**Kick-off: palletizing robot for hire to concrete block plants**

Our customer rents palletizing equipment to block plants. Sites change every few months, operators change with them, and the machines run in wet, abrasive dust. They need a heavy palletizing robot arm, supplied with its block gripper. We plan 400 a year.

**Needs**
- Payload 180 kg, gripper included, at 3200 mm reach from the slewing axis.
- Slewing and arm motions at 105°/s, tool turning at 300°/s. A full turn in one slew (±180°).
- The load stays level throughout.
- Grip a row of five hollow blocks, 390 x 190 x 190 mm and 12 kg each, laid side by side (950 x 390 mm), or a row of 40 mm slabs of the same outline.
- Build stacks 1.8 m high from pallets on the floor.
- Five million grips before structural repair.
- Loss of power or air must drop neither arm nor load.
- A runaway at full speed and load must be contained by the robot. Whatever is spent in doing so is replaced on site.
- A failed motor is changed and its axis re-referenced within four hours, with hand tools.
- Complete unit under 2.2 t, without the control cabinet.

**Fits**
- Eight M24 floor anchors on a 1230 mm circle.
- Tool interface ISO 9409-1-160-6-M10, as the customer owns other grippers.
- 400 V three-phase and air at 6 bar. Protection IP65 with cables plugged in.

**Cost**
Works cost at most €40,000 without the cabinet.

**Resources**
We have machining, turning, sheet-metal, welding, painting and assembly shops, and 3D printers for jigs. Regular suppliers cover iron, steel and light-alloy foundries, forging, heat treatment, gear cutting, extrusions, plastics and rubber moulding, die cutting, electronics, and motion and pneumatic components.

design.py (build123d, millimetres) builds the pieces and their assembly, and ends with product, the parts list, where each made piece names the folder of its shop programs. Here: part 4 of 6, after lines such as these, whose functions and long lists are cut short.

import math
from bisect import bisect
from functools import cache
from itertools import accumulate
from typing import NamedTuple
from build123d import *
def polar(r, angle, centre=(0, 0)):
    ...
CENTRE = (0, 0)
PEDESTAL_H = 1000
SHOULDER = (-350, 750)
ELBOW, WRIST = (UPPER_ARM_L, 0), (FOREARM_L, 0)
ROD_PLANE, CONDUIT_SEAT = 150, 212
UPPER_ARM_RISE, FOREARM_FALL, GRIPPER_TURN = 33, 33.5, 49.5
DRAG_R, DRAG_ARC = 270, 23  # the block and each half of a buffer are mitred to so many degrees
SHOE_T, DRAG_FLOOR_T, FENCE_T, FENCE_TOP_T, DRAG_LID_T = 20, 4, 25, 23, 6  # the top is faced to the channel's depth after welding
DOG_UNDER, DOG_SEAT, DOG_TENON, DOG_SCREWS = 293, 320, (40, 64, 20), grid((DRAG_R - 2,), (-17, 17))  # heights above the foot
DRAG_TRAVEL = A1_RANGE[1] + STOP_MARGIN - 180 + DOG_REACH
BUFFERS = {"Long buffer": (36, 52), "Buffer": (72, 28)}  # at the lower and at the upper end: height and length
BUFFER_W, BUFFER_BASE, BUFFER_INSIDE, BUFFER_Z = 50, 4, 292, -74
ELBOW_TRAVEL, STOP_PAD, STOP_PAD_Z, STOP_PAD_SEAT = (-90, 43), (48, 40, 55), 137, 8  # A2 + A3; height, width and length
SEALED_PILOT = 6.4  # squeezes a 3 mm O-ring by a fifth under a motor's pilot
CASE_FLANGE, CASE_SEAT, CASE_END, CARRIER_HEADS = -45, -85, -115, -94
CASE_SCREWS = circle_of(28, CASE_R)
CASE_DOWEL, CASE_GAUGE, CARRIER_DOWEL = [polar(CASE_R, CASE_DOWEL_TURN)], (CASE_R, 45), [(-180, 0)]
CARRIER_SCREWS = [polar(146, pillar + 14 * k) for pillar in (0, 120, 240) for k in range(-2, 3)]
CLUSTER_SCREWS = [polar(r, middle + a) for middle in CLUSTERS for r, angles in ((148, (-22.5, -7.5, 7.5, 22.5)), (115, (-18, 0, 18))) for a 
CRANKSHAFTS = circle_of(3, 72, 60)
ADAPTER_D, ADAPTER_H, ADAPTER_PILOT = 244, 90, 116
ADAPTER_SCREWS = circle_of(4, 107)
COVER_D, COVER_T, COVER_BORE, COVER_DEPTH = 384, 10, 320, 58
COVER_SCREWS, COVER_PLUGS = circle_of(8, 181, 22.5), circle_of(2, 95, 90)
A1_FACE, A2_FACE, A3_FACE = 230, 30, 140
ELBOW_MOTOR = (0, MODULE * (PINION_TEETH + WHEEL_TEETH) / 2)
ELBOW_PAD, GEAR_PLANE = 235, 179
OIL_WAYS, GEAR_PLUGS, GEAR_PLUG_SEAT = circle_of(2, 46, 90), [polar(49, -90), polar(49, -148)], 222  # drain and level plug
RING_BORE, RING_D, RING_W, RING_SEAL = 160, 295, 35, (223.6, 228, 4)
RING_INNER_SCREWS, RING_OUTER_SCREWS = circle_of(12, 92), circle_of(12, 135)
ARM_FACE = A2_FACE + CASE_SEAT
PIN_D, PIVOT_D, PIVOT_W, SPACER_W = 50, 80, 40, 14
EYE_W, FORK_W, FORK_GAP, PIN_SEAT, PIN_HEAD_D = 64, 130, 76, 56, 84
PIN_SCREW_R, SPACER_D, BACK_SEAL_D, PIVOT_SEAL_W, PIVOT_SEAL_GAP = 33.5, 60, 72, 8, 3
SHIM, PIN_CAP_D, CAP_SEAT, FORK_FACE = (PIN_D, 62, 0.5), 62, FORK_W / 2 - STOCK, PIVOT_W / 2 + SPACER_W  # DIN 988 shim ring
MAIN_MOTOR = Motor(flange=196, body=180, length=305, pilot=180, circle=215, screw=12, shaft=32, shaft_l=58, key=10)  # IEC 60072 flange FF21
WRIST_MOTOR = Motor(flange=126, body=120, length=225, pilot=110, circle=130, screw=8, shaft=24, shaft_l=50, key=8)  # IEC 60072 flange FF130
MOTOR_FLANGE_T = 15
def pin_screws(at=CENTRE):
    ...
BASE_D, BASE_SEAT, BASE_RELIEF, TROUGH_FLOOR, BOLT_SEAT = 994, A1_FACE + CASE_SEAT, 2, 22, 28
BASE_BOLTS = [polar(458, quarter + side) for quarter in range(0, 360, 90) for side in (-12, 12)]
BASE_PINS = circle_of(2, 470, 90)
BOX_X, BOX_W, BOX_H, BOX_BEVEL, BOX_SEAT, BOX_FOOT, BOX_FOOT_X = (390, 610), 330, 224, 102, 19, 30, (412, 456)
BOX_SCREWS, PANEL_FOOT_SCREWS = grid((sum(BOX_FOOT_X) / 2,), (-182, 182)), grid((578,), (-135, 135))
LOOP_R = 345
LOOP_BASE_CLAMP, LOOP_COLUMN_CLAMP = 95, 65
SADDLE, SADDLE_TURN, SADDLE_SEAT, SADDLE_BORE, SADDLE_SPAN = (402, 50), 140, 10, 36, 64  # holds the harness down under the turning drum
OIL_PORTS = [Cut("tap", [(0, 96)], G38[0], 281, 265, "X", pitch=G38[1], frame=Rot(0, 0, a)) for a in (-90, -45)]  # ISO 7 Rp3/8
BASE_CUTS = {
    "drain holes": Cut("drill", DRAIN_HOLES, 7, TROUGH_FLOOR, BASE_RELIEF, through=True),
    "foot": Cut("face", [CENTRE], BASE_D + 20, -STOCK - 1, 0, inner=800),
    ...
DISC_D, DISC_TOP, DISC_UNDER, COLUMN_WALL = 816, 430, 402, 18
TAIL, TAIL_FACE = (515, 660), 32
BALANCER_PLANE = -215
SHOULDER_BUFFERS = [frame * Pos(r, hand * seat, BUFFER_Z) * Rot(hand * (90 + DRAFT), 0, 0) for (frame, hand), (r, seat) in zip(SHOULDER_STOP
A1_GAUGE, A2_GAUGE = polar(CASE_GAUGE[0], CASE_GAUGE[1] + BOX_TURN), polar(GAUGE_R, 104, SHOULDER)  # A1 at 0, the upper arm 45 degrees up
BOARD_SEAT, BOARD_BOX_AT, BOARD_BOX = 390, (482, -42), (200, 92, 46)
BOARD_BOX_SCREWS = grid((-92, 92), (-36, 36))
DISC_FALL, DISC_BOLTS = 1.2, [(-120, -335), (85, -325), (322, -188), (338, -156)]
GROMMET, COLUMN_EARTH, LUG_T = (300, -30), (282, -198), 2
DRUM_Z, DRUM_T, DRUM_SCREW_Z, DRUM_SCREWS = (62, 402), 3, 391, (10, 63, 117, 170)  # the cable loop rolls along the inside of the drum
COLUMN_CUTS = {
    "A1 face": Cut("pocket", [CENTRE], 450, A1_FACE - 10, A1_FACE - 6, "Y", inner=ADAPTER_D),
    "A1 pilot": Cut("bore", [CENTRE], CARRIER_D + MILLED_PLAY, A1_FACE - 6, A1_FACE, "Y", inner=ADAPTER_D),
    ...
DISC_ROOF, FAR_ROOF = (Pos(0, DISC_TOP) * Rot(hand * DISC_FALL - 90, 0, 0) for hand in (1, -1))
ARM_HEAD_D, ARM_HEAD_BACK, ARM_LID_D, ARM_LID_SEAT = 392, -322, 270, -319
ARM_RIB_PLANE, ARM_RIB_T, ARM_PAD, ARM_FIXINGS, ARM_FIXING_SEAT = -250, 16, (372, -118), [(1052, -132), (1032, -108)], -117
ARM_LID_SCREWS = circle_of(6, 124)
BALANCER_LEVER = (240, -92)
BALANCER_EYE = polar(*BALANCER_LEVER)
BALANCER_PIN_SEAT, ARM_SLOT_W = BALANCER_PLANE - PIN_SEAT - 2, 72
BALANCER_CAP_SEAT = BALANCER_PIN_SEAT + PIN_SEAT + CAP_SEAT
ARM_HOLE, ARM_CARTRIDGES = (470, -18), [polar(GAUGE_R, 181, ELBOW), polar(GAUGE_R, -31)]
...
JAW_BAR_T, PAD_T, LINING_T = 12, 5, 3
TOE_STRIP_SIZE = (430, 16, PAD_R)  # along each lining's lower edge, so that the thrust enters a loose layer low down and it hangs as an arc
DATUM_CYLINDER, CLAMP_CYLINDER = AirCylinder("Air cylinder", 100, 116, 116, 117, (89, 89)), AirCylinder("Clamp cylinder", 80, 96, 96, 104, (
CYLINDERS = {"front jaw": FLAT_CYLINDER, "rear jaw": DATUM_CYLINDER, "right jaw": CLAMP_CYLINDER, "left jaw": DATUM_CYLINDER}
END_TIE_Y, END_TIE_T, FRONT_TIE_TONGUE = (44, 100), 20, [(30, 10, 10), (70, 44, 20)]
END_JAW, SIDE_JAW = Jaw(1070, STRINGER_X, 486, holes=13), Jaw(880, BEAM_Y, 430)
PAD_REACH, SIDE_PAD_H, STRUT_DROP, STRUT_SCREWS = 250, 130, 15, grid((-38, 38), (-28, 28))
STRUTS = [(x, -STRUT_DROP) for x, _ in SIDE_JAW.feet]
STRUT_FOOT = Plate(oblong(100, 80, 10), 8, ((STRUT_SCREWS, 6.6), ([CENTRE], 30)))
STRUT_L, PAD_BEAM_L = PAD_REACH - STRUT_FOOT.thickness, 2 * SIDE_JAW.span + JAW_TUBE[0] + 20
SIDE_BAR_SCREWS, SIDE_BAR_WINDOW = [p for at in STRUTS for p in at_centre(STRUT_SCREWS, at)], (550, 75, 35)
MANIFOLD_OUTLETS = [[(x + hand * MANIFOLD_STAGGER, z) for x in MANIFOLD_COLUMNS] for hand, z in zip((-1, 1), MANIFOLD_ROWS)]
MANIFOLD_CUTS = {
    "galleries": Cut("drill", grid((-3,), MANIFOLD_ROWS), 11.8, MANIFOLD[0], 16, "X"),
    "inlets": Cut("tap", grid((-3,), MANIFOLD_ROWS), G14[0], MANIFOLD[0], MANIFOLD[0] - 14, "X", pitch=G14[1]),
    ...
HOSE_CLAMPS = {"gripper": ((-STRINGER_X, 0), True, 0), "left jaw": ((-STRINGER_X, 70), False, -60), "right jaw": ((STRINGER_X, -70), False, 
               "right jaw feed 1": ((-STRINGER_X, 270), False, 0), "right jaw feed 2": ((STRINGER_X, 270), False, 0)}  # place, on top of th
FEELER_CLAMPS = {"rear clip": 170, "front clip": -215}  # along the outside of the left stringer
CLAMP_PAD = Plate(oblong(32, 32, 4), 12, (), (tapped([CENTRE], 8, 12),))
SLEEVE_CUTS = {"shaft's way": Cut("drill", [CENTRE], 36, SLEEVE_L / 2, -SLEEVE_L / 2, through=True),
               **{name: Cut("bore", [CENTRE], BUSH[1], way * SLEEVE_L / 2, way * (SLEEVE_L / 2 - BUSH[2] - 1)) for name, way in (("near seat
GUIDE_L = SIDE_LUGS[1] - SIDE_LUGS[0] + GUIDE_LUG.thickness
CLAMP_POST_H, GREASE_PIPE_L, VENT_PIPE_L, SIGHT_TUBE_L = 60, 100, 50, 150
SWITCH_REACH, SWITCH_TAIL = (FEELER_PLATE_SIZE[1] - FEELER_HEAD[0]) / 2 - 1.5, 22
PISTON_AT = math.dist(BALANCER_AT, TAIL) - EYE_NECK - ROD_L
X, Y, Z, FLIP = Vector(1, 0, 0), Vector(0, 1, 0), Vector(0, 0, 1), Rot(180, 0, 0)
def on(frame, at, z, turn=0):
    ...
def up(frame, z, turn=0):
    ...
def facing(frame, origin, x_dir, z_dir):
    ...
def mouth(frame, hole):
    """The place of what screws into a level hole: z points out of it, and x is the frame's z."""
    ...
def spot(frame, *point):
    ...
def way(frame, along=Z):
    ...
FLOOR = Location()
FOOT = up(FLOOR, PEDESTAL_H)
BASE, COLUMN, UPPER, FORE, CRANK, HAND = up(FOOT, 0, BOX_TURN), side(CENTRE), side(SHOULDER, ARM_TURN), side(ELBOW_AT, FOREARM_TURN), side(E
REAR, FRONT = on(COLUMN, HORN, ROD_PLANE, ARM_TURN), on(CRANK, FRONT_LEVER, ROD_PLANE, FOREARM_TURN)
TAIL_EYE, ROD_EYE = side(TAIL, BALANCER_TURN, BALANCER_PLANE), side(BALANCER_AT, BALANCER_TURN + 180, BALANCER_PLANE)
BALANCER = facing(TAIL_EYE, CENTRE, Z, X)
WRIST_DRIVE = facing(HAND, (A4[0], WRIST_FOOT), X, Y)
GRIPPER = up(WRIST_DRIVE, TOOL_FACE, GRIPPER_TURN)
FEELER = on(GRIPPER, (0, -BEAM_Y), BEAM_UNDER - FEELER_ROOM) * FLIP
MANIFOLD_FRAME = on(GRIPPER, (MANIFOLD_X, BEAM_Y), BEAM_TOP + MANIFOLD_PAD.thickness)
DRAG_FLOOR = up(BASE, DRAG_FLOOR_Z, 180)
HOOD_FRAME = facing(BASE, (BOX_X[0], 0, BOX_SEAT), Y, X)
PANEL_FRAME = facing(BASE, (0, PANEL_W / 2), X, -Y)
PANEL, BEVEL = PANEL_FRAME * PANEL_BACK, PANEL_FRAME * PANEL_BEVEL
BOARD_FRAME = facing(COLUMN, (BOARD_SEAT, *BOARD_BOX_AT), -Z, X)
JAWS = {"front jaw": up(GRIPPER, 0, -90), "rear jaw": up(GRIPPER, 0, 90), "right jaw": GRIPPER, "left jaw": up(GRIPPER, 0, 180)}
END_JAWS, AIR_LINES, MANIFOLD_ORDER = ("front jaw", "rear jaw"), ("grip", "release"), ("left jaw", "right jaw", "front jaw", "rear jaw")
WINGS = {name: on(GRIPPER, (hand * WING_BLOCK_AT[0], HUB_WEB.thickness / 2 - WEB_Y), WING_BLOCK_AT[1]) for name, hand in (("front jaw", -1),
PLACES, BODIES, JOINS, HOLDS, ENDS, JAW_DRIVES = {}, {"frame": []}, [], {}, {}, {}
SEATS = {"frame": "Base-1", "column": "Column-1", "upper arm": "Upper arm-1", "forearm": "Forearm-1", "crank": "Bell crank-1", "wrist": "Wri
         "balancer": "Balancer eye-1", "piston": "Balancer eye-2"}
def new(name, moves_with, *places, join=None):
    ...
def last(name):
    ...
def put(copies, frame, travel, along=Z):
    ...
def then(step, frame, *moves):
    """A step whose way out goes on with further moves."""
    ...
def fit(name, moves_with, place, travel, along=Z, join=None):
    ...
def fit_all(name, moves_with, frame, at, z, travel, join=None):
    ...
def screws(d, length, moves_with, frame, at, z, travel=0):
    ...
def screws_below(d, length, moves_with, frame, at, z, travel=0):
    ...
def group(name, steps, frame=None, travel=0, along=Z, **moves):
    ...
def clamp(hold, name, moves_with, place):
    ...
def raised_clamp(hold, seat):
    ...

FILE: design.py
def fitting(end, name, moves_with, place):
    step = fit(name, moves_with, place, 12)
    ENDS[end] = {"on": last(name), "by": "fitting", "at": spot(place, 0, 0, FITTING_L), "out": way(place)}
    return step


def pivot_bearing(eye, fork, middle):
    seat = up(middle, -PIVOT_W / 2)
    return [put(new("Pivot outer ring", eye, seat) + new("Pivot inner ring", fork, seat), middle, 60), fit("Circlip", eye, up(middle, PIVOT_W / 2), 20, join=("snap", SEATS[eye]))]


def sealed_spacer(eye, fork, middle, seal="Pivot seal"):
    return [fit(seal, eye, up(middle, PIVOT_W / 2 + PIVOT_SEAL_GAP), 20, join=("press", SEATS[eye])), fit("Pivot spacer", fork, up(middle, PIVOT_W / 2), 20)]


def rod_eye(eye, fork, middle):
    return [*pivot_bearing(eye, fork, middle), *sealed_spacer(eye, fork, middle), *sealed_spacer(eye, fork, middle * FLIP, "Pivot back seal")]


def pinned(name, fork, seat, length):
    return [fit(name, fork, seat, length + 5), screws(6, 20, fork, seat, pin_screws(), PIN_HEAD_T)]


def shim(fork, seat, far_spacer, opening=Z):
    return put(new("Shim", fork, up(seat, -far_spacer - SHIM[2])), FLOOR, 300, opening)


def clamped(name, fork, seat, length, far_spacer):
    cap = up(seat, -length - CAP_GAP) * FLIP
    return [shim(fork, seat, far_spacer), *pinned(name, fork, seat, length), fit("Pin cap", fork, cap, 20), screws(12, 30, fork, cap, [CENTRE], PIN_CAP.thickness)]


def motor(axis, m, link, flange, sockets, rotor_turn=0):
    """The parts of a bought motor. sockets: for power and resolver, the size, the place on the +x side and the way that it is swivelled."""
    kind = "Main" if m is MAIN_MOTOR else "Wrist"
    copies = [copy for part in ("housing", "stator", "brake", "resolver") for copy in new(f"{kind} motor {part}", link, flange)]
    copies += new(f"{kind} motor bearing", link, up(flange, 2), up(flange, 0.8 * m.length + 2))
    copies += new(f"{kind} motor rotor", f"{axis} rotor", up(flange, 0, rotor_turn))
    for d, at, swivel in sockets:
        copies += new(f"{kind} motor socket M{d}", link, facing(flange, (m.body / 2, *at), swivel, X))
    return copies


def motor_fixings(axis, m, link, flange, sockets):
    """Its four screws and its two plugs."""
    steps = [screws(m.screw, 30, link, flange, m.screws, MOTOR_FLANGE_T)]
    kind = "Main" if m is MAIN_MOTOR else "Wrist"
    for k, (use, (d, at, swivel)) in enumerate(zip(("power", "resolver"), sockets)):
        seat = facing(flange, (m.body / 2, *at), swivel, X) * socket_mouth(d)
        socket = last(f"{kind} motor socket M{d}") if m is MAIN_MOTOR else f"{kind} motor socket M{d}-{k + 1}"
        steps.append(fit(f"Cable plug M{d}", link, seat, 15))
        ENDS[f"{axis} {use}"] = {"on": socket, "drawn": last(f"Cable plug M{d}"), "by": f"M{d} {12 if k else 6}", "at": spot(seat, 0, 0, PLUG_L[d]), "out": way(seat),
                                 "keyed": f"insert and label {axis}"}
    return steps


def main_sockets(swivel):
    return [(40, (26, 235), swivel), (23, (-34, 235), swivel)]


def reducer(axis, case_link, case, carrier_link, carrier):
    """A main reducer gets its O-rings and dowels on the bench, the elbow's also its wheel, and goes into the link that takes its case."""
    elbow = axis == "A3"
    kind = "Elbow reducer" if elbow else "Reducer"
    parts = new(f"{kind} case", case_link, case) + new(f"{kind} seal", case_link, case) + new(f"{kind} carrier", carrier_link, carrier)
    parts += new(f"{kind} bearing", carrier_link, *(up(carrier, z) for z in MAIN_BEARINGS_AT))
    for k, (throw, z) in enumerate(DISCS_AT, 1):
        parts += new(f"{kind} cycloid disc", f"{axis} disc {k}", on(carrier, (throw, 0), z))
    for k, at in enumerate(CRANKSHAFTS, 1):
        parts += new(f"{kind} crankshaft", f"{axis} crankshaft {k}", on(carrier, at, 0))
    parts += new(f"{kind} input", "A3 input" if elbow else f"{axis} rotor", carrier)
    steps = [{"put": parts}, fit("O-ring 430", case_link, up(case, -102.3), 20, -Z),
             *(fit(f"O-ring {bore}", carrier_link, up(carrier, -1.2), 80) for bore in (FACE_RINGS[:1] if elbow else FACE_RINGS)),
             fit("Dowel 12x30", carrier_link, on(carrier, CARRIER_DOWEL[0], -15), 20, join=("press", last(f"{kind} carrier"))),
             fit("Dowel 12x30", case_link, on(case, CASE_DOWEL[0], CASE_SEAT - 15), 20, -Z, ("press", last(f"{kind} case")))]
    if elbow:
        steps.append(fit("Elbow wheel", "A3 input", up(CRANK, GEAR_PLANE), 40, join=("press", last(f"{kind} input"))))
    return group(f"{axis} reducer", steps, case, 150)


def adapter(link, carrier):
    return [fit("Motor adapter", link, carrier, ADAPTER_H), screws(10, 90, link, carrier, ADAPTER_SCREWS, ADAPTER_CUTS["screw heads"].end),
            fit("Input seal", link, up(carrier, ADAPTER_SEAL_SEAT), 25, join=("press", last("Motor adapter")))]


def oil_cover(link, case):
    seat = up(case, CASE_SEAT - COVER_DEPTH) * FLIP
    face = SQUEEZED * COVER_GASKET.thickness + COVER_T
    return [fit("Cover gasket", link, seat, 260), fit("Oil cover", link, up(seat, face - COVER_T), 260), screws(8, 25, link, seat, COVER_SCREWS, face),
            fit_all("Oil plug", link, seat, COVER_PLUGS, face, 15)]


def gauge_cap(link, frame, hole):
    return fit_all("Gauge cap", link, frame, hole.at, hole.end, 15, ("press", SEATS[link]))


def pedestal():
    top = PEDESTAL_H - PEDESTAL_TOP.thickness
    return [{"put": new("Floor plate", "frame", FLOOR)},
            fit("Far pedestal wall", "frame", up(FLOOR, FLOOR_PLATE.thickness), 50, Y, ("weld", "Floor plate-1")),
            fit("Pedestal wall", "frame", up(FLOOR, FLOOR_PLATE.thickness, 180), 50, Y, ("weld", "Floor plate-1", "Far pedestal wall-1")),
            fit("Pedestal top", "frame", up(FLOOR, top), 50, join=("weld", "Pedestal wall-1", "Far pedestal wall-1")),
            *(fit(name, "frame", on(FOOT, at, 0), 30, join=("press", "Pedestal top-1")) for name, at in zip(("Locating pin", "Diamond pin"), BASE_PINS))]


def saddle():
    seat = on(BASE, SADDLE, SADDLE_SEAT, SADDLE_TURN)
    HOLDS["trough"] = {"by": "Saddle-1", "after": "Saddle-1", "at": spot(seat, 0, 0, SADDLE_BORE / 2), "along": way(seat, X)}
    return [then(step, BASE, X * 90, Y * 500) for step in (fit("Saddle", "frame", seat, 50), screws(6, 10, "frame", BASE, BASE_CUTS["saddle screws"].at, SADDLE_SEAT + 2, 60))]


def drag_stop():
    """The greased channel lies opposite the column's dog, under six of the reducer's screws."""
    shoe, top = up(DRAG_FLOOR, -DRAG_FLOOR_T - SHOE_T), up(DRAG_FLOOR, 2 * FENCE_T + FENCE_TOP_T)
    guide = [{"put": new("Stop shoe", "frame", shoe)}]
    for name, z in (("Stop floor", -DRAG_FLOOR_T), ("Stop fence", 0), ("Stop fence", FENCE_T), ("Fence top", 2 * FENCE_T)):
        guide.append(fit(name, "frame", up(DRAG_FLOOR, z), 20, join=("weld", *guide[-1]["put"])))
    for hand in (-1, 1):
        far, near = (on(up(DRAG_FLOOR, 0, hand * (DRAG_TRAVEL + k * DRAG_ARC)), (DRAG_R, 0), 0) for k in (2, 1))
        guide += [fit("Drag buffer", "frame", far, 90, join=("glue", "Stop fence-1")), fit("Drag buffer", "frame", near, 90, join=("glue", last("Drag buffer")))]
    guide += [fit("Drag stop", "drag stop", on(DRAG_FLOOR, (DRAG_R, 0), 0), 90), fit("Stop lid", "frame", top, 50), screws(5, 16, "frame", top, DRAG_LID_SCREWS, DRAG_LID_T)]
    return [screws(16, 70, "frame", shoe, [at for at in CASE_SCREWS if at not in SHOE_SCREWS], 0), *group("stop guide", guide, shoe, 80), screws(16, 90, "frame", shoe, SHOE_SCREWS, SHOE_T)]


def base_and_column():
    case, carrier = up(BASE, A1_FACE), up(FOOT, A1_FACE)
    steps = [{"put": new("Base", "frame", BASE)}, *reducer("A1", "frame", case, "column", carrier), *drag_stop(), *adapter("column", carrier),
             clamp("base", "Loop clamp", "frame", on(FOOT, polar(LOOP_R, LOOP_BASE_CLAMP), BASE_CUTS["clamp seats"].end, LOOP_BASE_CLAMP + 90))]
    dog = up(BASE, DOG_UNDER)
    column = [{"put": new("Column", "column", COLUMN)}, fit("Stop dog", "column", dog, 30, -Z), screws_below(12, 55, "column", dog, DOG_SCREWS, DOG_CUTS["screw heads"].end),
              clamp("column", "Loop clamp", "column", on(FOOT, polar(LOOP_R, LOOP_COLUMN_CLAMP), COLUMN_CUTS["loop clamp seats"].end, LOOP_COLUMN_CLAMP - 90) * FLIP),
              fit_all("Bolt plate", "column", COLUMN * DISC_ROOF, DISC_BOLTS[:2], 0, 10),
              fit_all("Bolt M12x16", "column", COLUMN * DISC_ROOF, DISC_BOLTS[:2], BOLT_PLATE.thickness, 25),
              fit_all("Bolt M12x16", "column", COLUMN * DISC_ROOF, DISC_BOLTS[2:], 0, 25),
              fit_all("Drain plug", "column", COLUMN * FAR_ROOF, [A1_GAUGE], 0, 15),  # shuts the gauge pin's way
              screws(8, 12, "column", COLUMN, COLUMN_CUTS["hood screw seats"].at, COLUMN_CUTS["hood screw seats"].end, 50),
              gauge_cap("column", COLUMN, COLUMN_CUTS["A2 gauge"])]
    for (name, (_, length)), seat in zip(BUFFERS.items(), SHOULDER_BUFFERS):
        column += [fit(name, "column", COLUMN * seat, 20), fit("Buffer screw", "column", up(COLUMN * seat, BUFFER_BASE), length + 16)]
    stud = on(FOOT, (COLUMN_EARTH[0], -COLUMN_EARTH[1]), COLUMN_CUTS["earth seats"].end, 100) * FLIP
    column.append(screws(6, 10, "column", stud, [CENTRE], LUG_T, 20))
    ENDS["column earth"] = {"on": "Column-1", "by": "ring M6", "at": spot(stud), "out": way(stud, X), "row": way(stud)}
    steps += [*group("column", column, FOOT, 200), screws_below(16, 120, "column", carrier, CARRIER_SCREWS, CARRIER_HEADS), *oil_cover("frame", case)]
    vent = mouth(carrier, ADAPTER_CUTS["vent"])
    steps += [*(fit(name, "frame", mouth(BASE, port), 20) for name, port in zip(("Drain plug", "Level gauge"), OIL_PORTS)),
              fit("Vent pipe", "column", vent, VENT_PIPE_L), fit("Gear breather", "column", up(vent, VENT_PIPE_L), 15)]
    drive = "A1", MAIN_MOTOR, "column", up(carrier, ADAPTER_H), main_sockets(Z)
    bolts = [then(fit_all("Bolt M24x55", "frame", FOOT, pair, BOLT_SEAT, 62), FOOT, Vector(pair[0]) + Vector(pair[1])) for pair in zip(BASE_BOLTS[::2], BASE_BOLTS[1::2])]
    return [*group("base", steps, FOOT, 100), *bolts, put(motor(*drive), FOOT, 1000), *motor_fixings(*drive)]


def grommet():
    return then(fit("Grommet", "column", on(FOOT, (GROMMET[0], -GROMMET[1]), DISC_UNDER), 70, -Z, ("press", "Column-1")), FOOT, X * 400)


def resolver_box():
    """The leads' service loops let the box stand 150 mm off the column. There it is plugged, the plate slides up to it and the glands are tightened."""
    lid = up(BOARD_FRAME, ENTRY_PLATE.thickness)
    floor = up(lid, BOARD_BOX_FLOOR) * FLIP
    entry = [{"put": new("Entry plate", "column", BOARD_FRAME)},
             *(fit(name, "column", on(BOARD_FRAME, at, 0) * FLIP, 10) for name, at in zip(4 * ["Resolver gland"] + ["Data gland"], CABLE_ENTRIES))]
    steps = [{"put": new("Board box", "column", lid)}, fit_all("Standoff", "column", floor, BOARD_HOLES, 0, 40), fit("Resolver board", "column", up(floor, STANDOFF_H), 40),
             screws(3, 5, "column", floor, BOARD_HOLES, STANDOFF_H + BOARD[2]), fit("Entry seal", "column", lid, 10, -Z)]
    return [*group("cable entry", entry, BOARD_FRAME, 100), *group("resolver box", steps, BOARD_FRAME, 100), screws(5, 60, "column", lid, BOARD_BOX_SCREWS, BOARD_BOX[2])]


def connector_panel():
    """The harness's first end: its inlets are screwed in, wired, potted and tested on the bench, and it is laid from here on."""
    steps = [{"put": new("Connector plate", "frame", PANEL_FRAME)}, fit("Motor inlet", "frame", on(BEVEL, MOTOR_INLET, 0), 30), screws(4, 10, "frame", BEVEL, MOTOR_INLET_SCREWS, 4),
             fit("Data inlet", "frame", on(PANEL, DATA_INLET, 0), 20), fit_all("Air inlet", "frame", PANEL, AIR_INLETS, 0, 25), fit("Signal inlet", "frame", on(PANEL, SIGNAL_INLET, 0), 20),
             screws_below(6, 10, "frame", PANEL, [EARTH_STUD], -PANEL_T - LUG_T), screws(6, 10, "frame", PANEL, [CABINET_EARTH], 0)]
    ENDS["earth"] = {"on": "Connector plate-1", "by": "ring M6", "at": spot(PANEL, *EARTH_STUD, -PANEL_T), "out": way(PANEL, -Y), "row": way(PANEL, -Z)}
    return [*group("connector panel", steps, BASE, 50),
            *(then(screws(6, 16, "frame", BASE, [at], BOX_SEAT + PANEL_T), BASE, Y * at[1]) for at in PANEL_FOOT_SCREWS)]


def connector_box():
    """The hood is lowered past the drum, over the laid harness and its plate."""
    steps = [{"put": new("Connector hood", "frame", HOOD_FRAME)}, fit("Box front", "frame", up(BASE, BOX_SEAT + HOOD_EDGE), 60, -X)]
    for hand in (1, -1):
        strap = facing(HOOD_FRAME, (hand * (BOX_W + HOOD_STRAP.thickness) / 2 - HOOD_STRAP.thickness / 2, 0), Y, X)
        steps += [fit("Hood strap", "frame", strap, 10, Z * hand),
                  screws(5, 12, "frame", facing(HOOD_FRAME, CENTRE, Y * hand, X * hand), [(hand * y, z) for y, z in HOOD_SCREWS], BOX_W / 2 + HOOD_STRAP.thickness)]
    inlet = on(BEVEL, MOTOR_INLET, 0)
    return [*group("connector box", steps, path=[way(BASE, Z * (BOX_H + 5)), way(BASE, X * 400)]),
            screws(5, 12, "frame", BASE, [(BOX_X[0] + z, x) for x, z in HOOD_TOP_SCREWS], BOX_SEAT + BOX_H),
            then(screws(6, 12, "frame", BASE, BOX_SCREWS, BOX_SEAT + HOOD_T), BASE, (X + Z / 3) * 400),
            put(new("Motor plug", "frame", inlet) + new("Plug lever", "frame", inlet, join=("clamp", "Motor inlet-1")), inlet, 40)]


def drum():
    steps = []
    for half in (up(BASE, 0), up(BASE, 0, 180)):
        steps.append(fit("Drum guard", "column", half, 450, Y))
        steps += [screws(6, 16, "column", facing(up(half, DRUM_SCREW_Z, a), CENTRE, Y, X), [CENTRE], DISC_D / 2 + DRUM_T) for a in DRUM_SCREWS]
    return steps


def shoulder():
    case, carrier = up(UPPER, A2_FACE), on(COLUMN, SHOULDER, A2_FACE)
    steps = [{"put": new("Upper arm", "upper arm", UPPER)}, *reducer("A2", "upper arm", case, "column", carrier), screws(16, 70, "upper arm", case, CASE_SCREWS, CASE_FLANGE),
             *adapter("column", carrier), fit("Vent plug", "column", mouth(carrier, ADAPTER_CUTS["vent"]), 15),
             fit_all("Zeroing cartridge", "upper arm", UPPER, ARM_CARTRIDGES, CARTRIDGE_SEAT, 20, ("press", "Upper arm-1")),
             fit("Bolt M10x16", "upper arm", on(UPPER, ARM_PAD, UPPER_ARM_CUTS["pad hole"].start), 20)]
    drive = "A2", MAIN_MOTOR, "column", up(carrier, ADAPTER_H), main_sockets((0, -1, -4))
    return [*group("upper arm", steps, COLUMN, 400, -Z), screws_below(16, 120, "column", carrier, CARRIER_SCREWS, CARRIER_HEADS), *oil_cover("upper arm", case),
            put(motor(*drive), COLUMN, 200), *motor_fixings(*drive)]


def forearm():
    head, tip = on(UPPER, ELBOW, ARM_FACE), on(FORE, WRIST, 0)
    ring = new("Elbow outer ring", "forearm", up(FORE, ARM_FACE)) + new("Elbow inner ring", "upper arm", head)
    ring += new("Elbow ring seal", "forearm", *(up(FORE, ARM_FACE + z) for z in (1, RING_W - 1 - RING_SEAL[2])))
    steps = [{"put": new("Forearm", "forearm", FORE)}, put(ring, FORE, 40, -Z), screws_below(10, 45, "forearm", FORE, RING_OUTER_SCREWS, ARM_FACE + 11),
             fit_all("Oil plug", "forearm", FORE * FLIP, ELBOW_PLUGS, -FOREARM_CUTS["plug seats"].end, 50), gauge_cap("forearm", FORE, FOREARM_CUTS["gauge"])]
    near, far = (up(frame, FOREARM_TIP - EYE_W / 2) for frame in (tip, tip * FLIP))
    steps += [fit("Grease pipe", "forearm", mouth(FORE, GREASE_WAY), GREASE_PIPE_L + 20), fit("Grease nipple", "forearm", up(mouth(FORE, GREASE_WAY), GREASE_PIPE_L), 15),
              *pivot_bearing("forearm", "wrist", far), fit("Wrist tube", "wrist", tip, 2 * FOREARM_TIP), *pivot_bearing("forearm", "wrist", near)]
    steps += raised_clamp("tip", on(FORE, FOREARM_CLAMP, FOREARM_CLAMP_SEAT))
    lid = on(UPPER, ELBOW, ARM_LID_SEAT) * FLIP
    return [*group("forearm", steps, FORE, 100), screws_below(10, 55, "upper arm", head, RING_INNER_SCREWS, UPPER_ARM_CUTS["ring screw seats"].end - ARM_FACE),
            fit("Arm lid", "upper arm", lid, 30), screws(6, 12, "upper arm", lid, ARM_LID_SCREWS, ARM_LID.thickness)]


def elbow():
    case, carrier = up(FORE, A3_FACE), up(CRANK, A3_FACE)
    stops = [{"put": new("Stop plate", "forearm", FORE)}]
    for seat in STOP_PAD_SEATS:
        stops += [fit("Stop pad", "forearm", FORE * seat, 20), screws(8, 25, "forearm", FORE * seat, [CENTRE], STOP_PAD_SEAT, 80)]
    steps = [*reducer("A3", "forearm", case, "crank", carrier), *group("elbow stops", stops, case, 120),
             screws(16, 70, "forearm", case, [at for at in CASE_SCREWS if at not in STOP_PLATE_SCREWS], CASE_FLANGE), screws(16, 90, "forearm", FORE, STOP_PLATE_SCREWS, STOP_PLATE_TOP),
             *raised_clamp("forearm", on(FORE, STOP_POST, STOP_POST_SEAT, -20)),
             fit("Bell crank", "crank", CRANK, 120), screws(16, 55, "crank", CRANK, CLUSTER_SCREWS, CLUSTER_SEAT), fit_all("Oil plug", "crank", CRANK, GEAR_PLUGS, GEAR_PLUG_SEAT, 30)]
    drive = "A3", MAIN_MOTOR, "crank", on(CRANK, ELBOW_MOTOR, ELBOW_PAD, 45), main_sockets((0, 1, -2))
    # The keyed pinion is warmed to 160 C and slid on, so that no force goes through the motor's bearings.
    geared = [{"put": motor(*drive, rotor_turn=-135)}, fit("Elbow pinion", "A3 rotor", on(CRANK, ELBOW_MOTOR, GEAR_PLANE, -90), 40, -Z, ("press", last("Main motor rotor")))]
    steps.append(fit("O-ring 174", "crank", on(CRANK, ELBOW_MOTOR, ELBOW_PAD - SEALED_PILOT + 1.5), 20))
    return [*steps, *group("elbow motor", geared, CRANK, 100), *motor_fixings(*drive), clamp("crank", "Conduit clamp", "crank", on(CRANK, CRANK_CLAMP, CONDUIT_SEAT, 195)),
            *(clamp(f"crank lead {k}", "Trunk clamp", "crank", on(CRANK, at, CONDUIT_SEAT, turn)) for k, at, turn in zip((1, 2), CRANK_LEAD_CLAMPS, (215, 265)))]

def wrist():
    carrier, deck = up(WRIST_DRIVE, 0, GRIPPER_TURN), WRIST_DECK - WRIST_FOOT
    parts = new("Wrist reducer case", "wrist", WRIST_DRIVE) + new("Wrist reducer carrier", "flange", carrier) + new("Wrist reducer centre gear", "centre gear", WRIST_DRIVE)
    parts += new("Wrist reducer bearing", "flange", carrier, up(carrier, -52))
    pinion = on(WRIST_DRIVE, (-A4_OFFSET, 0), 0, -90)
    drive = "A4", WRIST_MOTOR, "wrist", up(pinion, deck), [(23, (0, z), (0, 10, -1)) for z in (165, 133)]
    geared = [{"put": motor(*drive)}, fit("Wrist reducer pinion", "A4 rotor", pinion, 50, -Z, ("press", "Wrist motor rotor-1"))]
    ringed = [{"put": parts}, fit("O-ring 190", "wrist", up(WRIST_DRIVE, sum(WRIST_GROOVE[1:]) / 2), 100),
              fit("Dowel 10x20", "flange", on(carrier, A4_DOWEL[0], A4_FACE - 10), 15, -Z, ("press", "Wrist reducer carrier-1")),
              fit("Dowel 12x30", "wrist", on(WRIST_DRIVE, A4_GAUGE[0], -15), 20, join=("press", "Wrist reducer case-1"))]
    steps = [{"put": new("Wrist housing", "wrist", HAND)},
             *group("A4 reducer", ringed, WRIST_DRIVE, 120, -Z), screws_below(12, 70, "wrist", WRIST_DRIVE, WRIST_CASE_SCREWS, -48),
             fit("O-ring 104", "wrist", up(pinion, deck - SEALED_PILOT + 1.5), 20), fit_all("Oil plug", "wrist", WRIST_DRIVE, WRIST_PLUGS, deck, 20),
             fit("Wrist seal", "wrist", up(WRIST_DRIVE, deck - 9), 25, join=("press", "Wrist housing-1")), *group("wrist motor", geared, WRIST_DRIVE, 450), *motor_fixings(*drive),
             fit("Tool flange", "flange", GRIPPER, 30, -Z), screws_below(10, 40, "flange", GRIPPER, A4_CARRIER_TAPS.at, TOOL_FLANGE_CUTS["screw heads"].end),
             clamp("wrist", "Lead clamp", "wrist", on(HAND, WRIST_CLAMP, WRIST_CLAMP_SEAT, 170))]
    spacers = [step for frame in (HAND, HAND * FLIP) for step in sealed_spacer("forearm", "wrist", up(frame, FOREARM_TIP - EYE_W / 2))]
    return [*spacers, *group("wrist", steps, HAND, 300, -X), *clamped("Wrist shaft", "wrist", up(HAND, WRIST_PIN_SEAT), WRIST_SHAFT_L, WRIST_PIN_SEAT + WRIST_FORK)]


def levelling_rods():
    steps = []
    for name, link, frame, eyes in (("Rear rod", REAR_ROD, REAR, ("column", "crank")), ("Front rod", FRONT_ROD, FRONT, ("crank", "wrist"))):
        fork = name.lower()
        steps += [step for eye, at in zip(eyes, link.ends) for step in rod_eye(eye, fork, on(frame, at, 0))]
        steps.append(put(new(name, fork, frame), FLOOR, 400))
        steps += [step for at in link.ends for step in clamped("Rod pin", fork, on(frame, at, PIN_SEAT), ROD_PIN_L, PIN_SEAT + FORK_FACE)]
        steps += [clamp(f"rod {k}", "Conduit clamp", fork, on(frame, at, CONDUIT_SEAT - ROD_PLANE)) for k, at in enumerate(link.clamps, 1)]
    lead = COLUMN_CUTS["lead clamp seats"]
    return [*steps, fit("Conduit bracket", "column", up(COLUMN, CONDUIT_SEAT - CONDUIT_BRACKET.thickness), 20), screws(8, 20, "column", COLUMN, COLUMN_CUTS["bracket holes"].at, CONDUIT_SEAT),
            clamp("horn", "Conduit clamp", "column", on(COLUMN, HORN_CLAMP, CONDUIT_SEAT, 82)), clamp("shoulder", "Trunk clamp", "column", on(COLUMN, lead.at[0], lead.end, 190))]


def sealed_port(name, seat):
    return [fit("Port seal", "balancer", seat, 10), fit(name, "balancer", up(seat, G14_SEAL[2]), 15)]


def accumulators():
    face = HEAD_CUTS["accumulator seats"].end - M22_SEAL[2]
    return [put(new(name, "balancer", *(on(BALANCER, at, face) for at in ACCUMULATORS)), BALANCER, 20, -Z) for name in ("Accumulator seal", "Accumulator")]


def balancer_pin():
    """Its cap lies inside the arm's hub, and has a bolt that a ring spanner reaches from the hub's mouth."""
    seat, eye = on(UPPER, BALANCER_EYE, BALANCER_PIN_SEAT) * FLIP, on(UPPER, BALANCER_EYE, BALANCER_CAP_SEAT, BALANCER_LEVER[1])
    ways = {"Pin cap": (Z * 4, -X * 100, -Z * 400), "Bolt M12x25": (Z * 26, Vector(-8, -55), -Z * 20, Vector(-100, 30), -Z * 400)}
    return [shim("upper arm", seat, BALANCER_PLANE + FORK_FACE - BALANCER_PIN_SEAT, Vector(way(eye, X))), *pinned("Rod pin", "upper arm", seat, ROD_PIN_L),
            *({"put": new(name, "upper arm", up(eye, z)), "path": [way(eye, move) for move in ways[name]]} for name, z in zip(ways, (0, PIN_CAP.thickness)))]


def counterbalance():
    piston, head = up(BALANCER, PISTON_AT - PISTON_L), up(BALANCER, HEAD_Z[1])
    rod_set = [{"put": new("Piston rod", "piston", up(BALANCER, PISTON_AT))}, fit("O-ring 24", "piston", up(piston, PISTON_RECESS[1] + 1), 40, -Z),
               fit("Piston", "piston", piston, 40, -Z), fit("Piston seal", "piston", up(piston, PISTON_GROOVE[1]), 30, -Z)]
    steps = [{"put": new("Balancer head", "balancer", BALANCER)}, fit("Balancer barrel", "balancer", BALANCER, 20, -Z, ("weld", "Balancer head-1")),
             *group("piston", rod_set, BALANCER, 700, -Z), fit("Lock nut", "balancer", up(BALANCER, CAP_END), 55, -Z), fit("Balancer cap", "balancer", BALANCER, 40, -Z),
             fit("Breather", "balancer", facing(BALANCER, (-CAP_D / 2, 0, VENT_Z), Z, -X), 10), fit("Balancer eye", "balancer", TAIL_EYE, 40, -X), *accumulators(),
             fit("Guard rail", "balancer", BALANCER, 40, Y), fit("Set screw M6x8", "balancer", on(head, RAIL_SCREW, 0), 15),
             fit("Rod seal", "balancer", up(head, -GLAND_SPIGOT - ROD_SEAL[2]), 260), fit("Balancer gland", "balancer", head, 260), screws(8, 25, "balancer", head, GLAND_SCREWS, GLAND_T),
             fit("Wiper", "balancer", up(head, GLAND_T - WIPER[2]), 260, join=("press", "Balancer gland-1")),
             fit("Balancer eye", "piston", ROD_EYE, 40, -X), *pivot_bearing("balancer", "column", TAIL_EYE), *rod_eye("piston", "upper arm", ROD_EYE),
             *sealed_port("Pressure gauge", mouth(BALANCER, HEAD_CUTS["gauge port"])), *sealed_port("Filling valve", mouth(BALANCER, HEAD_CUTS["upper port"])),
             *sealed_port("Bursting disc", mouth(BALANCER, HEAD_CUTS["lower port"]))]
    washer = up(TAIL_EYE * FLIP, PIVOT_W / 2)
    return [*pinned("Tail pin", "column", on(COLUMN, TAIL, TAIL_FACE), TAIL_PIN_L + 35), fit("Pivot spacer", "column", up(TAIL_EYE, PIVOT_W / 2), 60, -Z),
            *group("counterbalance", steps, COLUMN, 400, -Z, turn={"at": spot(TAIL_EYE), "axis": [0, 1, 0], "angle": 20}),
            fit("Tail washer", "column", washer, 20), screws(12, 30, "column", washer, [CENTRE], TAIL_WASHER.thickness),
            *balancer_pin()]


def gripper_frame():
    middle = BEAM_TOP - BEAM[1] / 2
    steps = [{"put": new("Beam", "flange", on(GRIPPER, (0, BEAM_Y), middle))}]
    steps += [fit("Stringer", "flange", on(GRIPPER, (x, 0), middle, 90), 120, join=("weld", "Beam-1", "Beam-2")) for x in (-STRINGER_X, STRINGER_X)]
    steps.append(fit("Beam", "flange", on(GRIPPER, (0, -BEAM_Y), middle), 20, -Y))
    steps += [fit("Hub web", "flange", facing(GRIPPER, (0, y + HUB_WEB.thickness / 2), X, -Y), 20, Y, ("weld", "Stringer-1", "Stringer-2")) for y in (-WEB_Y, WEB_Y)]
    steps += [fit("Cross web", "flange", facing(GRIPPER, (hand * (STRINGER_X - STRINGER[0] / 2), 0), -Y * hand, -X * hand), CROSS_WEB_H, Y, ("weld", f"Stringer-{k}", "Hub web-1", "Hub web-2"))
              for k, hand in ((1, -1), (2, 1))]
    steps.append(fit("Hub plate", "flange", up(GRIPPER, HUB_UNDER), 20, join=("weld", "Hub web-1", "Hub web-2", "Cross web-1", "Cross web-2")))
    steps += [fit("Hub rib", "flange", facing(GRIPPER, (x - HUB_RIB.thickness / 2, 0, HUB_SEAT), Y, X), 20, Y, ("weld", "Hub plate-1")) for x in (-RIB_X, RIB_X)]
    steps.append(fit("Centring ring", "flange", GRIPPER, 20, join=("weld", "Hub plate-1")))
    steps += [fit("Hub lip", "flange", on(GRIPPER, (0, y), HUB_UNDER - LIP[0] / 2), 20, -Z, ("weld", "Hub plate-1")) for y in (LIP[1] - HUB[1] / 2, HUB[1] / 2 - LIP[1])]
    feeler = up(FEELER, -FEELER_PLATE.thickness)
    steps += [fit("Feeler post", "flange", facing(feeler, (0, 0, -FEELER_POST_L / 2), Z, X), 20, X, ("weld", "Beam-2")),
              fit("Feeler plate", "flange", feeler, 20, join=("weld", "Feeler post-1"))]
    across, along = ("Stringer-1", "Stringer-2"), ("Beam-2", "Beam-1")
    for name, frame in JAWS.items():
        if name in END_JAWS:
            beam, stringers = along[name == "rear jaw"], across[::1 if name == "front jaw" else -1]
            steps += [fit("Rail bed", "flange", on(frame, (TRACK_X, s * STRINGER_X), BEAM_TOP), 20, join=("weld", stringer, beam)) for s, stringer in zip((-1, 1), stringers)]
        else:
            beam, beams = across[name == "right jaw"], along[::1 if name == "right jaw" else -1]
            steps += [fit(kind, "flange", up(lug(frame, s, x), -GUIDE_LUG.thickness / 2), 20, Y, ("weld", base))
                      for s, base, kind in zip((-1, 1), beams, ("Guide lug", "Slotted lug")) for x in SIDE_LUGS]
        steps.append(fit("Cylinder lug" if CYLINDERS[name] is DATUM_CYLINDER else f"{CYLINDERS[name].name} lug", "flange", cylinder_face(name), 20, Y, ("weld", beam)))
    steps.append(fit("Manifold pad", "flange", on(GRIPPER, (MANIFOLD_X, BEAM_Y), BEAM_TOP), 20, join=("weld", "Beam-1")))
    steps += [fit("Clamp pad", "flange", hose_clamp_seat(name), 20, join=("weld", across[at[0] > 0])) for name, (at, *_) in HOSE_CLAMPS.items()]
    return steps + [fit("Clamp pad", "flange", feeler_clamp_seat(y), 20, join=("weld", "Stringer-1")) for y in FEELER_CLAMPS.values()]


def feeler_clamp_seat(y):
    return facing(GRIPPER, (-STRINGER_X - STRINGER[0] / 2, y, BEAM_TOP - STRINGER[1] / 2), -Y, -X)


def height_feeler():
    stylus = on(FEELER, (0, (STYLUS_D - FEELER_BORE.d) / 2), 0)
    guided = [{"put": new("Feeler guide", "flange", FEELER)}, fit("Feeler bush", "flange", FEELER, 35, join=("press", "Feeler guide-1")),
              fit("Feeler pin", "feeler", FEELER, 130, -Z), fit("Feeler stylus", "feeler", stylus, STYLUS_L),
              fit("Set screw M6x8", "feeler", facing(stylus, STYLUS_SCREW.points(STYLUS_D / 2 + 8)[0], X, Y), 15), fit("Feeler spring", "flange", up(FEELER, -FEELER_ROOM), 80, -Z)]
    seat = facing(up(FEELER, -FEELER_PLATE.thickness), FEELER_SWITCH.points(FEELER_SWITCH.start)[0], X, -Y)
    ENDS["feeler switch"] = {"on": "Proximity switch-1", "by": "lead", "at": spot(seat, 0, 0, SWITCH_TAIL), "out": way(seat)}
    return [*group("feeler", guided, FEELER, FEELER_ROOM + 10), screws(6, 40, "flange", FEELER, FEELER_SCREWS, FEELER_GUIDE[2]), fit("Proximity switch", "flange", seat, 35),
            *(clamp(f"feeler {name}", "Sensor clamp", "flange", up(feeler_clamp_seat(y), CLAMP_PAD.thickness)) for name, y in FEELER_CLAMPS.items())]


def sensor_box():
    seat, (length, width, height) = up(MANIFOLD_FRAME, MANIFOLD[2]), SENSOR_BOX
    for name, x in zip((*MANIFOLD_ORDER, "feeler"), (*MANIFOLD_COLUMNS, FEELER_PORT)):
        ENDS[f"{name} input"] = {"on": "Sensor box-1", "by": "M8 4", "at": spot(seat, x, SENSOR_BOX_Y - width / 2 - SENSOR_PORT_L, height / 2), "out": way(seat, -Y), "keyed": f"label {name}"}
    ENDS["sensor box"] = {"on": "Sensor box-1", "by": "M12 4", "at": spot(seat, length + SENSOR_PORT_L, SENSOR_BOX_Y, height / 2), "out": way(seat, X)}
    return [fit("Sensor box", "flange", seat, 20), screws(4, 25, "flange", seat, SENSOR_BOX_SCREWS, height)]


def wing_block(name):
    block, cuts = WINGS[name], WING_BLOCK_CUTS
    steps = [{"put": new("Wing block", "flange", block)}, fit("Regulator", "flange", on(block, REGULATOR, WING_BLOCK[2]), 40), fit("Vent plug", "flange", mouth(block, cuts["cross plug"]), 15)]
    *outlets, gauge = (facing(block, at, X, -Y) for at in cuts["outlets"].points(0))
    for line, inlet, outlet in zip(AIR_LINES, cuts["inlets"].points(WING_BLOCK[1]), outlets):
        steps += [fitting(f"{name} {line} in", "Manifold fitting", "flange", facing(block, inlet, X, Y)), fitting(f"{name} {line} out", "Manifold fitting", "flange", outlet)]
    steps.append(fit("Air gauge", "flange", gauge, 15))
    return [*group(f"{name} regulator", steps, block, 120), screws(6, 20, "flange", facing(block, CENTRE, X, -Y), WING_BLOCK_SCREWS, HUB_WEB.thickness)]


def hose_clamp_seat(name):
    at, above, turn = HOSE_CLAMPS[name]
    return on(GRIPPER, at, BEAM_TOP, turn) if above else on(GRIPPER, at, BEAM_UNDER, turn) * FLIP


def guide(frame, hand, x):
    """A place on a guide shaft's axis: z points outward, y away from the frame."""
    return facing(frame, (x, hand * BEAM_Y, BEAM_UNDER - GUIDE_RISE), -Y, X)


def lug(frame, hand, x):
    """A lug's place, with its set screw to the outside."""
    return guide(frame, hand, x) * Rot(0, 180 * (hand > 0), 0)


def cylinder_face(name):
    if name in END_JAWS:
        return facing(JAWS[name], (END_CYLINDER_Y, 0, BEAM_TOP + CYLINDERS[name].rise), -Y, -X)
    return facing(JAWS[name], (*SIDE_CYLINDER, BEAM_UNDER - CYLINDER_RISE), -Y, X)


def air_cylinder(name, turn, out):
    c, face = CYLINDERS[name], up(cylinder_face(name), 0, turn)
    JAW_DRIVES[name] = new(c.name, "flange", face) + new(f"{c.name} rod", name, up(face, out))
    parts = JAW_DRIVES[name] + new(f"{c.name} switch", "flange", face)
    step = {"put": parts, "path": [way(face, -Z * (ROD_OUT + out + ROD_END_L + 4)), way(cylinder_face(name), Y * 200)]}
    ports = [fitting(f"{name} {port}", "Cylinder fitting", "flange", facing(face, at, X, Y)) for port, at in zip(("rod side", "cap side"), c.ports.points(c.ports.start))]
    ENDS[f"{name} switch"] = {"on": parts[-1], "by": "lead", "at": spot(face, *c.switch), "out": way(face, Y)}
    return [step, screws_below(8, 110, "flange", face, c.screws, CYLINDER_SCREW_SEAT, 140), *ports]


def bar_frame(name):
    leg = END_JAW_Y - ARM_TUBE[1] / 2 if name in END_JAWS else SIDE_SLEEVE - POST_TUBE[0] / 2
    return facing(JAWS[name], (leg - ARM_FOOT.thickness, 0, JAW_BAR_Z), -Y, -X)


def jaw_foot(name, at, leg):
    return fit("Arm foot", name, on(bar_frame(name), at, -ARM_FOOT.thickness), 20, join=("weld", last(leg)))


def end_jaw(name):
    frame, face, tie = JAWS[name], cylinder_face(name), "Front tie" if name == "front jaw" else "End tie"
    steps, welded, seats = [], [{"put": new(tie, name, on(face, (0, -CYLINDERS[name].rise), ROD_OUT))}], []
    for hand, foot in zip((1, -1), END_JAW.feet):
        bed = on(frame, (0, hand * STRINGER_X), BEAM_TOP + FACED_T)
        rail = on(bed, (TRACK_X, 0), 0)
        steps += [fit("Profile rail", "flange", rail, 200), screws(4, 16, "flange", rail, TRACK_SCREWS, TRACK_SCREW_SEAT, 200), *(fit("Carriage", name, on(bed, (x, 0), 0), TRACK[0], X) for x in CARRIAGES)]
        seats += [on(bed, (x, 0), CARRIAGE_H + FACED_T) for x in CARRIAGES]
        welded += [fit("Jaw arm", name, on(frame, (ARM_START, hand * STRINGER_X), ARM_Z), 20, Y * hand, ("weld", last(tie))), jaw_foot(name, foot, "Jaw arm"),
                   *(fit("Carriage pad", name, seat * FLIP, 20, join=("weld", last("Jaw arm"))) for seat in seats[-2:])]
    steps += [*group(name, welded, path=[way(frame, move) for move in (X * 14.5, Z * 85, X * 80, Z * 500)]), *(screws(5, 20, name, seat, CARRIAGE_SCREWS, 0) for seat in seats[1::2]),
              *(then(screws(5, 20, name, seat, CARRIAGE_SCREWS[k::2], 0), frame, Y * 60 * hand, -Z * 500) for seat in seats[::2] for k, hand in enumerate((-1, 1)))]
    return [*steps, *air_cylinder(name, 0, 0), then(fit("Rod nut", name, up(face, ROD_OUT + END_TIE_T), ROD_END_L - END_TIE_T + 4), frame, -Z * 400)]


def side_jaw(name):
    frame, rod_end = JAWS[name], up(cylinder_face(name), ROD_OUT + STROKE)
    welded, bushes = [{"put": new("Side tie", name, on(frame, (SIDE_SLEEVE, 0), BEAM_UNDER - CYLINDER_RISE, 90))}], []
    for hand, foot in zip((1, -1), SIDE_JAW.feet):
        middle = guide(frame, hand, SIDE_SLEEVE)
        welded += [fit("Guide sleeve", name, middle, 60, -X * hand, ("weld", last("Side tie"))),
                   fit("Jaw post", name, facing(middle, (0, (JAW_TUBE[1] + POST_L) / 2), Y, Z), 20, X, ("weld", last("Guide sleeve"), last("Side tie"))), jaw_foot(name, foot, "Jaw post")]
        for along in (Z, -Z):
            corner = facing(middle, Y * JAW_TUBE[1] / 2 + along * POST_TUBE[0] / 2, along, along.cross(Y))
            welded.append(fit("Post gusset", name, up(corner, -POST_GUSSET.thickness / 2), 20, X, ("weld", last("Guide sleeve"), last("Jaw post"))))
        bushes += [fit("Guide bush", name, up(end, SLEEVE_CUTS["near seat"].end), BUSH[2] + 5, join=("press", last("Guide sleeve"))) for end in (middle, middle * FLIP)]
    washer = up(rod_end, PUSH_ROD_L + JAW_TUBE[2])
    steps = group(name, welded + bushes, frame, 200, -Z)
    for hand in (1, -1):
        steps.append(fit("Side guide shaft", "flange", guide(frame, hand, SIDE_LUGS[0] - GUIDE_LUG.thickness / 2), GUIDE_L + 30))
        for flank in (1, -1) if hand > 0 else (1,):
            seats = [facing(lug(frame, hand, x), (flank * (GUIDE_D / 2 + 10), 0), Y, X * flank) for x in SIDE_LUGS]
            steps.append(put(new("Set screw M6x10", "flange", *seats), seats[0], 15))
    return [*steps, then(fit("Push rod", name, rod_end, PUSH_ROD_L + 100, -Z), frame, -Z * 400), *air_cylinder(name, -90, STROKE),
            fit("Tie washer", name, washer, 20), screws(12, 30, name, washer, [CENTRE], TIE_WASHER[2])]


def lined_pads(name, kind, sizes, seat, height, join=None):
    """Both pads of a jaw, then their rubber. The lower edges of all pads lie level."""
    pads, rubbers = [], []
    for x, y in sizes.pads:
        at, toe = (x, y - (PAD_H - height) / 2), (math.copysign((TOE_STRIP_SIZE[0] + PAD_GAP) / 2, x), y - (PAD_H - TOE_STRIP_SIZE[1]) / 2)
        pads.append(fit(f"{kind} pad", name, on(seat, at, 0), 20, join=join and join[x > 0]))
        rubbers += [fit(f"{kind} lining", name, on(seat, at, PAD_T), 20, join=("glue", last(f"{kind} pad"))),
                    fit("Toe strip", name, on(seat, toe, PAD_T + LINING_T), 20, join=("glue", last(f"{kind} lining")))]
    return pads + rubbers


def end_pads(name, face):
    return [*lined_pads(name, "End", END_JAW, face, PAD_H), fit_all("Pad screw", name, face, END_JAW.pad_screws, PAD_T, 25)]


def side_pads(name, face):
    welded, seams = [{"put": new("Pad beam", name, on(face, (0, -STRUT_DROP - JAW_TUBE[1]), PAD_REACH - JAW_TUBE[0] / 2))}], []
    for at in STRUTS:
        welded += [fit("Pad strut", name, facing(face, (*at, PAD_REACH - STRUT_L / 2), Z, Y), 20, join=("weld", last("Pad beam"))),
                   fit("Strut foot", name, on(face, at, 0), 20, -Z, ("weld", last("Pad strut")))]
        seams.append(("weld", last("Pad beam"), last("Pad strut")))
    welded += lined_pads(name, "Side", SIDE_JAW, up(face, PAD_REACH), SIDE_PAD_H, seams)
    return [*group(f"{name} pads", welded, face, 20), screws(6, 20, name, face, SIDE_BAR_SCREWS, STRUT_FOOT.thickness)]


def jaw_bar(name):
    kind, sizes, pads = ("End", END_JAW, end_pads) if name in END_JAWS else ("Side", SIDE_JAW, side_pads)
    bar = bar_frame(name)
    lined = [{"put": new(f"{kind} jaw bar", name, bar)}, *pads(name, up(bar, JAW_BAR_T))]
    return [*group(f"{name} bar", lined, bar, 250, -Y), screws_below(10, 25, name, bar, sizes.foot_screws, -ARM_FOOT.thickness)]

def gripper():
    steps = gripper_frame() + height_feeler()
    steps += [step for name in JAWS for step in (end_jaw if name in END_JAWS else side_jaw)(name)] + [step for name in JAWS for step in jaw_bar(name)]
    block = MANIFOLD_FRAME
    steps += [fit("Manifold", "flange", block, 20), screws(6, 55, "flange", block, MANIFOLD_SCREWS, MANIFOLD[2])]
    for line, (y, z), row in zip(AIR_LINES, MANIFOLD_CUTS["inlets"].at, MANIFOLD_OUTLETS):
        steps.append(then(fitting(f"{line} feed", "Manifold fitting", "flange", facing(block, (MANIFOLD[0], y, z), Y, X)), block, Z * 300))
        steps += [fitting(f"{name} {line}", "Manifold fitting", "flange", facing(block, (x, -MANIFOLD[1] / 2, z), X, -Y)) for name, (x, _) in zip(MANIFOLD_ORDER, row)]
    steps += [step for name in WINGS for step in wing_block(name)]
    steps += sensor_box() + [clamp(name, "Lead clamp", "flange", up(hose_clamp_seat(name), CLAMP_PAD.thickness)) for name in HOSE_CLAMPS]
    return [fit("Dowel 10x20", "flange", on(GRIPPER, TOOL_DOWEL[0], -10), 15, -Z, ("press", "Tool flange-1")), *group("gripper", steps, GRIPPER, 40, -Z),
            fit_all("Hub washer", "flange", GRIPPER * FLIP, TOOL_SCREWS, -HUB_UNDER, 700), screws_below(10, 30, "flange", GRIPPER, TOOL_SCREWS, HUB_UNDER - HUB_WASHER[2], 700)]


# Wiring

AXES = ("A1", "A2", "A3", "A4")
BOARD_SOCKETS = {"A1": "J1", "A2": "J2", "A3": "J3", "A4": "J4", "data": "J5"}
DATA_NETS = ("+24V", "LINK_A", "LINK_B", "GND")
CORE_COLOURS = ("white", "brown", "green", "yellow", "grey", "pink", "blue", "red")
HOSE = {"kind": "PU hose 8x5", "d": 8}
HOSE_ARCHES = {"front jaw": [(-245, -350, 0), (-125, -400, 12)], "rear jaw": [(-410, 170, -80), (-320, 250, -50), (-230, 360, -12), (-135, 395, 5)]}
# At a wing block: where the hoses part behind it, the way of the switch's lead round it, and where and which way all three go on
WING_WAYS = {"front jaw": ((10, 170, 45), [(-70, 50, 50), (-60, -35, 55)], ((34, -130, 75), (0, -3, 1))),
             "right jaw": ((25, 170, 40), [(72, 50, 45), (68, -50, 35)], ((34, -100, -40), (0, 0, -1)))}
SENSOR_CORES = ("brown", "white", "blue", "black")
SERVICE_LOOPS = [(x, 10, -165) for x in (-62, -42, 14, 32, 54)]  # behind the board's box
LENGTHS = {
    "X30": 270, "X31": 285, "X32": 215, "grip inlet": 225, "release inlet": 215, "earth": 250, "trough": 295, "loop": 1995, "column earth": 200, "riser": 530, "trunk": 465,
    "service loop": 340, "A1 power": 200, "A1 resolver": 232,
    "shoulder": 140, "A2 power": 237, "A2 resolver": 302, "window": 198, "horn": 392, "rod 1": 437, "rod 2": 487, "rod 3": 560,
    "A3 power": 262, "A3 resolver": 323, "crank": 238, "crank lead": 297, "elbow": 640, "forearm": 1055, "wrist": 338, "A4 power": 195, "A4 resolver": 185,
    "tool": 1400, "grip feed": 510, "release feed": 510, "outlet": 115, "left jaw": 480, "right jaw": 255, "right jaw feed 1": 415, "right jaw feed 2": 415,
    "front jaw wing": 275, "right jaw wing": 420, "wing inlet": 104, "front jaw bypass": 385, "right jaw bypass": 345,
    "front jaw grip out": 115, "front jaw release out": 120, "right jaw grip out": 150, "right jaw release out": 125,
    "front jaw arch": 270, "front jaw cap side": 155, "front jaw rod side": 175, "rear jaw arch": 480, "rear jaw cap side": 205, "rear jaw rod side": 205,
    "right jaw cap side": 220, "right jaw rod side": 150, "left jaw cap side": 140, "left jaw rod side": 120,
    "sensor box": 520, "input": 105, "front jaw switch": 150, "rear jaw switch": 210, "right jaw switch": 190, "left jaw switch": 150,
    "feeler input": 335, "feeler clips": 400, "feeler switch": 440,
}


def resolver_nets(axis):
    return f"{axis}_EXC_P", f"{axis}_EXC_N", f"{axis}_SIN", "VMID", f"{axis}_COS", "VMID", f"{axis}_TEMP", "GND"


def motor_cables(k, axis):
    mm2, amps = (1.5, 9) if axis == "A4" else (4, 18)
    power = [(f"{axis}_U", "brown", amps), (f"{axis}_V", "black", amps), ("PE", "green-yellow", 0), (f"{axis}_BRAKE", "red", 1), (f"{axis}_BRAKE_0V", "blue", 1), (f"{axis}_W", "grey", amps)]
    return [{"kind": f"6x{mm2} screened robot cable", "from": "X30", "to": f"{axis} power",
             "cores": [[net, str(6 * k + pin), str(pin), colour, load] for pin, (net, colour, load) in enumerate(power, 1)]},
            {"kind": "8x0.14 screened robot cable", "from": f"{axis} board", "to": f"{axis} resolver",
             "cores": [[net, str(pin), str(pin), colour, 0.05] for pin, (net, colour) in enumerate(zip(resolver_nets(axis), CORE_COLOURS), 1)]}]


def sensor_cable(kind, start, end, signals):
    """Supply on pins 1 and 3, signals on 4 and 2."""
    nets = ("TOOL_24V", signals[1], "TOOL_0V", signals[0])
    return {"kind": kind, "from": start, "to": end, "cores": [[net, str(pin), str(pin), colour, 0.2] for pin, (net, colour) in enumerate(zip(nets, SENSOR_CORES), 1)]}


def on_gripper(name):
    return "jaw" in name or "feeler" in name


def breakout(frame, at, along):
    return {"at": spot(frame, *at), "along": way(frame, Vector(along).normalized())}


def led(frame, *points):
    return [spot(frame, *p) for p in points]


def robot_harness():
    inward = way(PANEL, -Z)
    ends = {"X30": {"on": "Connector plate-1", "drawn": "Motor inlet-1", "by": "heavy-duty 24", "amps": 40, "at": spot(BEVEL, *MOTOR_INLET, -18), "out": way(BEVEL, -Z)},
            "X31": {"on": "Connector plate-1", "drawn": "Data inlet-1", "by": "M23 6", "at": spot(PANEL, *DATA_INLET, -12), "out": inward},
            "X32": {"on": "Connector plate-1", "drawn": "Signal inlet-1", "by": "M12 4", "at": spot(PANEL, *SIGNAL_INLET, -12), "out": inward},
            **{f"{line} inlet": {"on": f"Air inlet-{k}", "by": "fitting", "at": spot(PANEL, *at, -20), "out": inward} for k, (line, at) in enumerate(zip(AIR_LINES, AIR_INLETS), 1)},
            **{f"{name} board": {"board": "Resolver board-1", "ref": ref, "keyed": f"label {name}"} for name, ref in BOARD_SOCKETS.items()},
            **{name: end for name, end in ENDS.items() if not on_gripper(name)}}
    holds = {**{name: hold for name, hold in HOLDS.items() if not on_gripper(name)}, "trunk": breakout(COLUMN, (312, 550, -30), (0.15, 1, 0)),
             "window": breakout(COLUMN, (135, 858, 135), (0, 0.4, 1))}
    low, high = HOLDS["base"]["at"][2] - PEDESTAL_H, HOLDS["column"]["at"][2] - PEDESTAL_H
    u_turn = [(*polar(LOOP_R - 15, a), z) for a, z in ((210, low), (230, low + 45), (238, (low + high) / 2), (230, high - 45), (210, high))]
    u_loop = [*((*polar(LOOP_R, a), low) for a in range(132, 200, 24)), *u_turn, *((*polar(LOOP_R, a), high) for a in range(180, 100, -24))]
    conduit = {"cover": "conduit 32"}
    runs = [{"via": ["X30", LENGTHS["X30"], "trough"], "cover": "ties"}, *([end, LENGTHS[end], "trough"] for end in ("X31", "X32", "grip inlet", "release inlet", "earth")),
            {"via": ["trough", LENGTHS["trough"], "base"], "cover": "braid"},
            {"via": ["base", LENGTHS["loop"], *led(FOOT, *u_loop), "column"], "cover": "sleeve"},
            {"via": ["column", LENGTHS["riser"], *led(COLUMN, (278, 350, -198), (312, 355, -85), (300, 415, -30)), "trunk"], "cover": "braid"},
            *(["trunk", LENGTHS["service loop"], *led(BOARD_FRAME, bight, (*at, -GLAND_L - 4), (*at, 8)), f"{name} board"] for name, at, bight in zip(BOARD_SOCKETS, CABLE_ENTRIES, SERVICE_LOOPS)),
            ["column", LENGTHS["column earth"], "column earth"],
            *(["trunk", LENGTHS[f"A1 {use}"], spot(COLUMN, 265, 665, z), f"A1 {use}"] for use, z in (("power", -28), ("resolver", 15))),
            {"via": ["trunk", LENGTHS["trunk"], *led(COLUMN, (285, 680, -45), (190, 800, 10)), "window"], "cover": "braid"},
            {"via": ["window", LENGTHS["shoulder"], "shoulder"], "cover": "sleeve"},
            {"via": ["window", LENGTHS["window"], "horn", LENGTHS["horn"], "rod 1", LENGTHS["rod 1"], "rod 2", LENGTHS["rod 2"], "rod 3", LENGTHS["rod 3"], spot(CRANK, 450, 470, 262), "crank"], **conduit},
            {"via": ["crank", LENGTHS["crank"], "crank lead 1", LENGTHS["crank lead"], "crank lead 2", LENGTHS["elbow"], *led(CRANK, (-150, -60, 330), (-230, -130, 260)), "forearm",
                     LENGTHS["forearm"], *led(FORE, (535, -54, 92), (680, -40, 30), (920, -18, 20), (1050, -10, 90)), "tip"], "cover": "braid"},
            {"via": ["tip", LENGTHS["wrist"], spot(HAND, 0, -10, 240), "wrist"], "cover": "grey braid"},
            *([hold, LENGTHS[f"{axis} {use}"], f"{axis} {use}"] for hold, axis in (("shoulder", "A2"), ("crank", "A3"), ("wrist", "A4")) for use in ("power", "resolver")),
            ["tip", LENGTHS["tool"], *led(HAND, (20, 110, 225), (-70, 260, 130), (-190, 320, 10), (-250, 180, 0), (-250, -70, 0), (-250, -270, 0)), spot(GRIPPER, -40, 0, -100), "gripper"],
            *(["gripper", LENGTHS[f"{line} feed"], *led(GRIPPER, (-355, 90, -105), (-345, 290, -100)), f"{line} feed"] for line in AIR_LINES),
            ["gripper", LENGTHS["sensor box"], *led(GRIPPER, (-330, 90, -80), (-310, 290, -45)), "sensor box"]]
    cables = [cable for k, axis in enumerate(AXES) for cable in motor_cables(k, axis)]
    cables.append({"kind": "4x0.5 screened robot cable", "from": "X31", "to": "data board",
                   "cores": [[net, str(pin), str(pin), colour, 0.3] for pin, (net, colour) in enumerate(zip(DATA_NETS, CORE_COLOURS), 1)]})
    cables.append(sensor_cable("4x0.25 robot cable", "X32", "sensor box", ("IO_LINK", "TOOL_SPARE")))
    cables += [{**HOSE, "from": f"{line} inlet", "to": f"{line} feed"} for line in AIR_LINES]
    return {"name": "Robot", "after": "@connector panel", "ends": ends, "holds": holds, "runs": runs, "cables": cables, "wires": [["PE", "earth.1", "column earth.1", "10 mm2 green-yellow flex"]]}
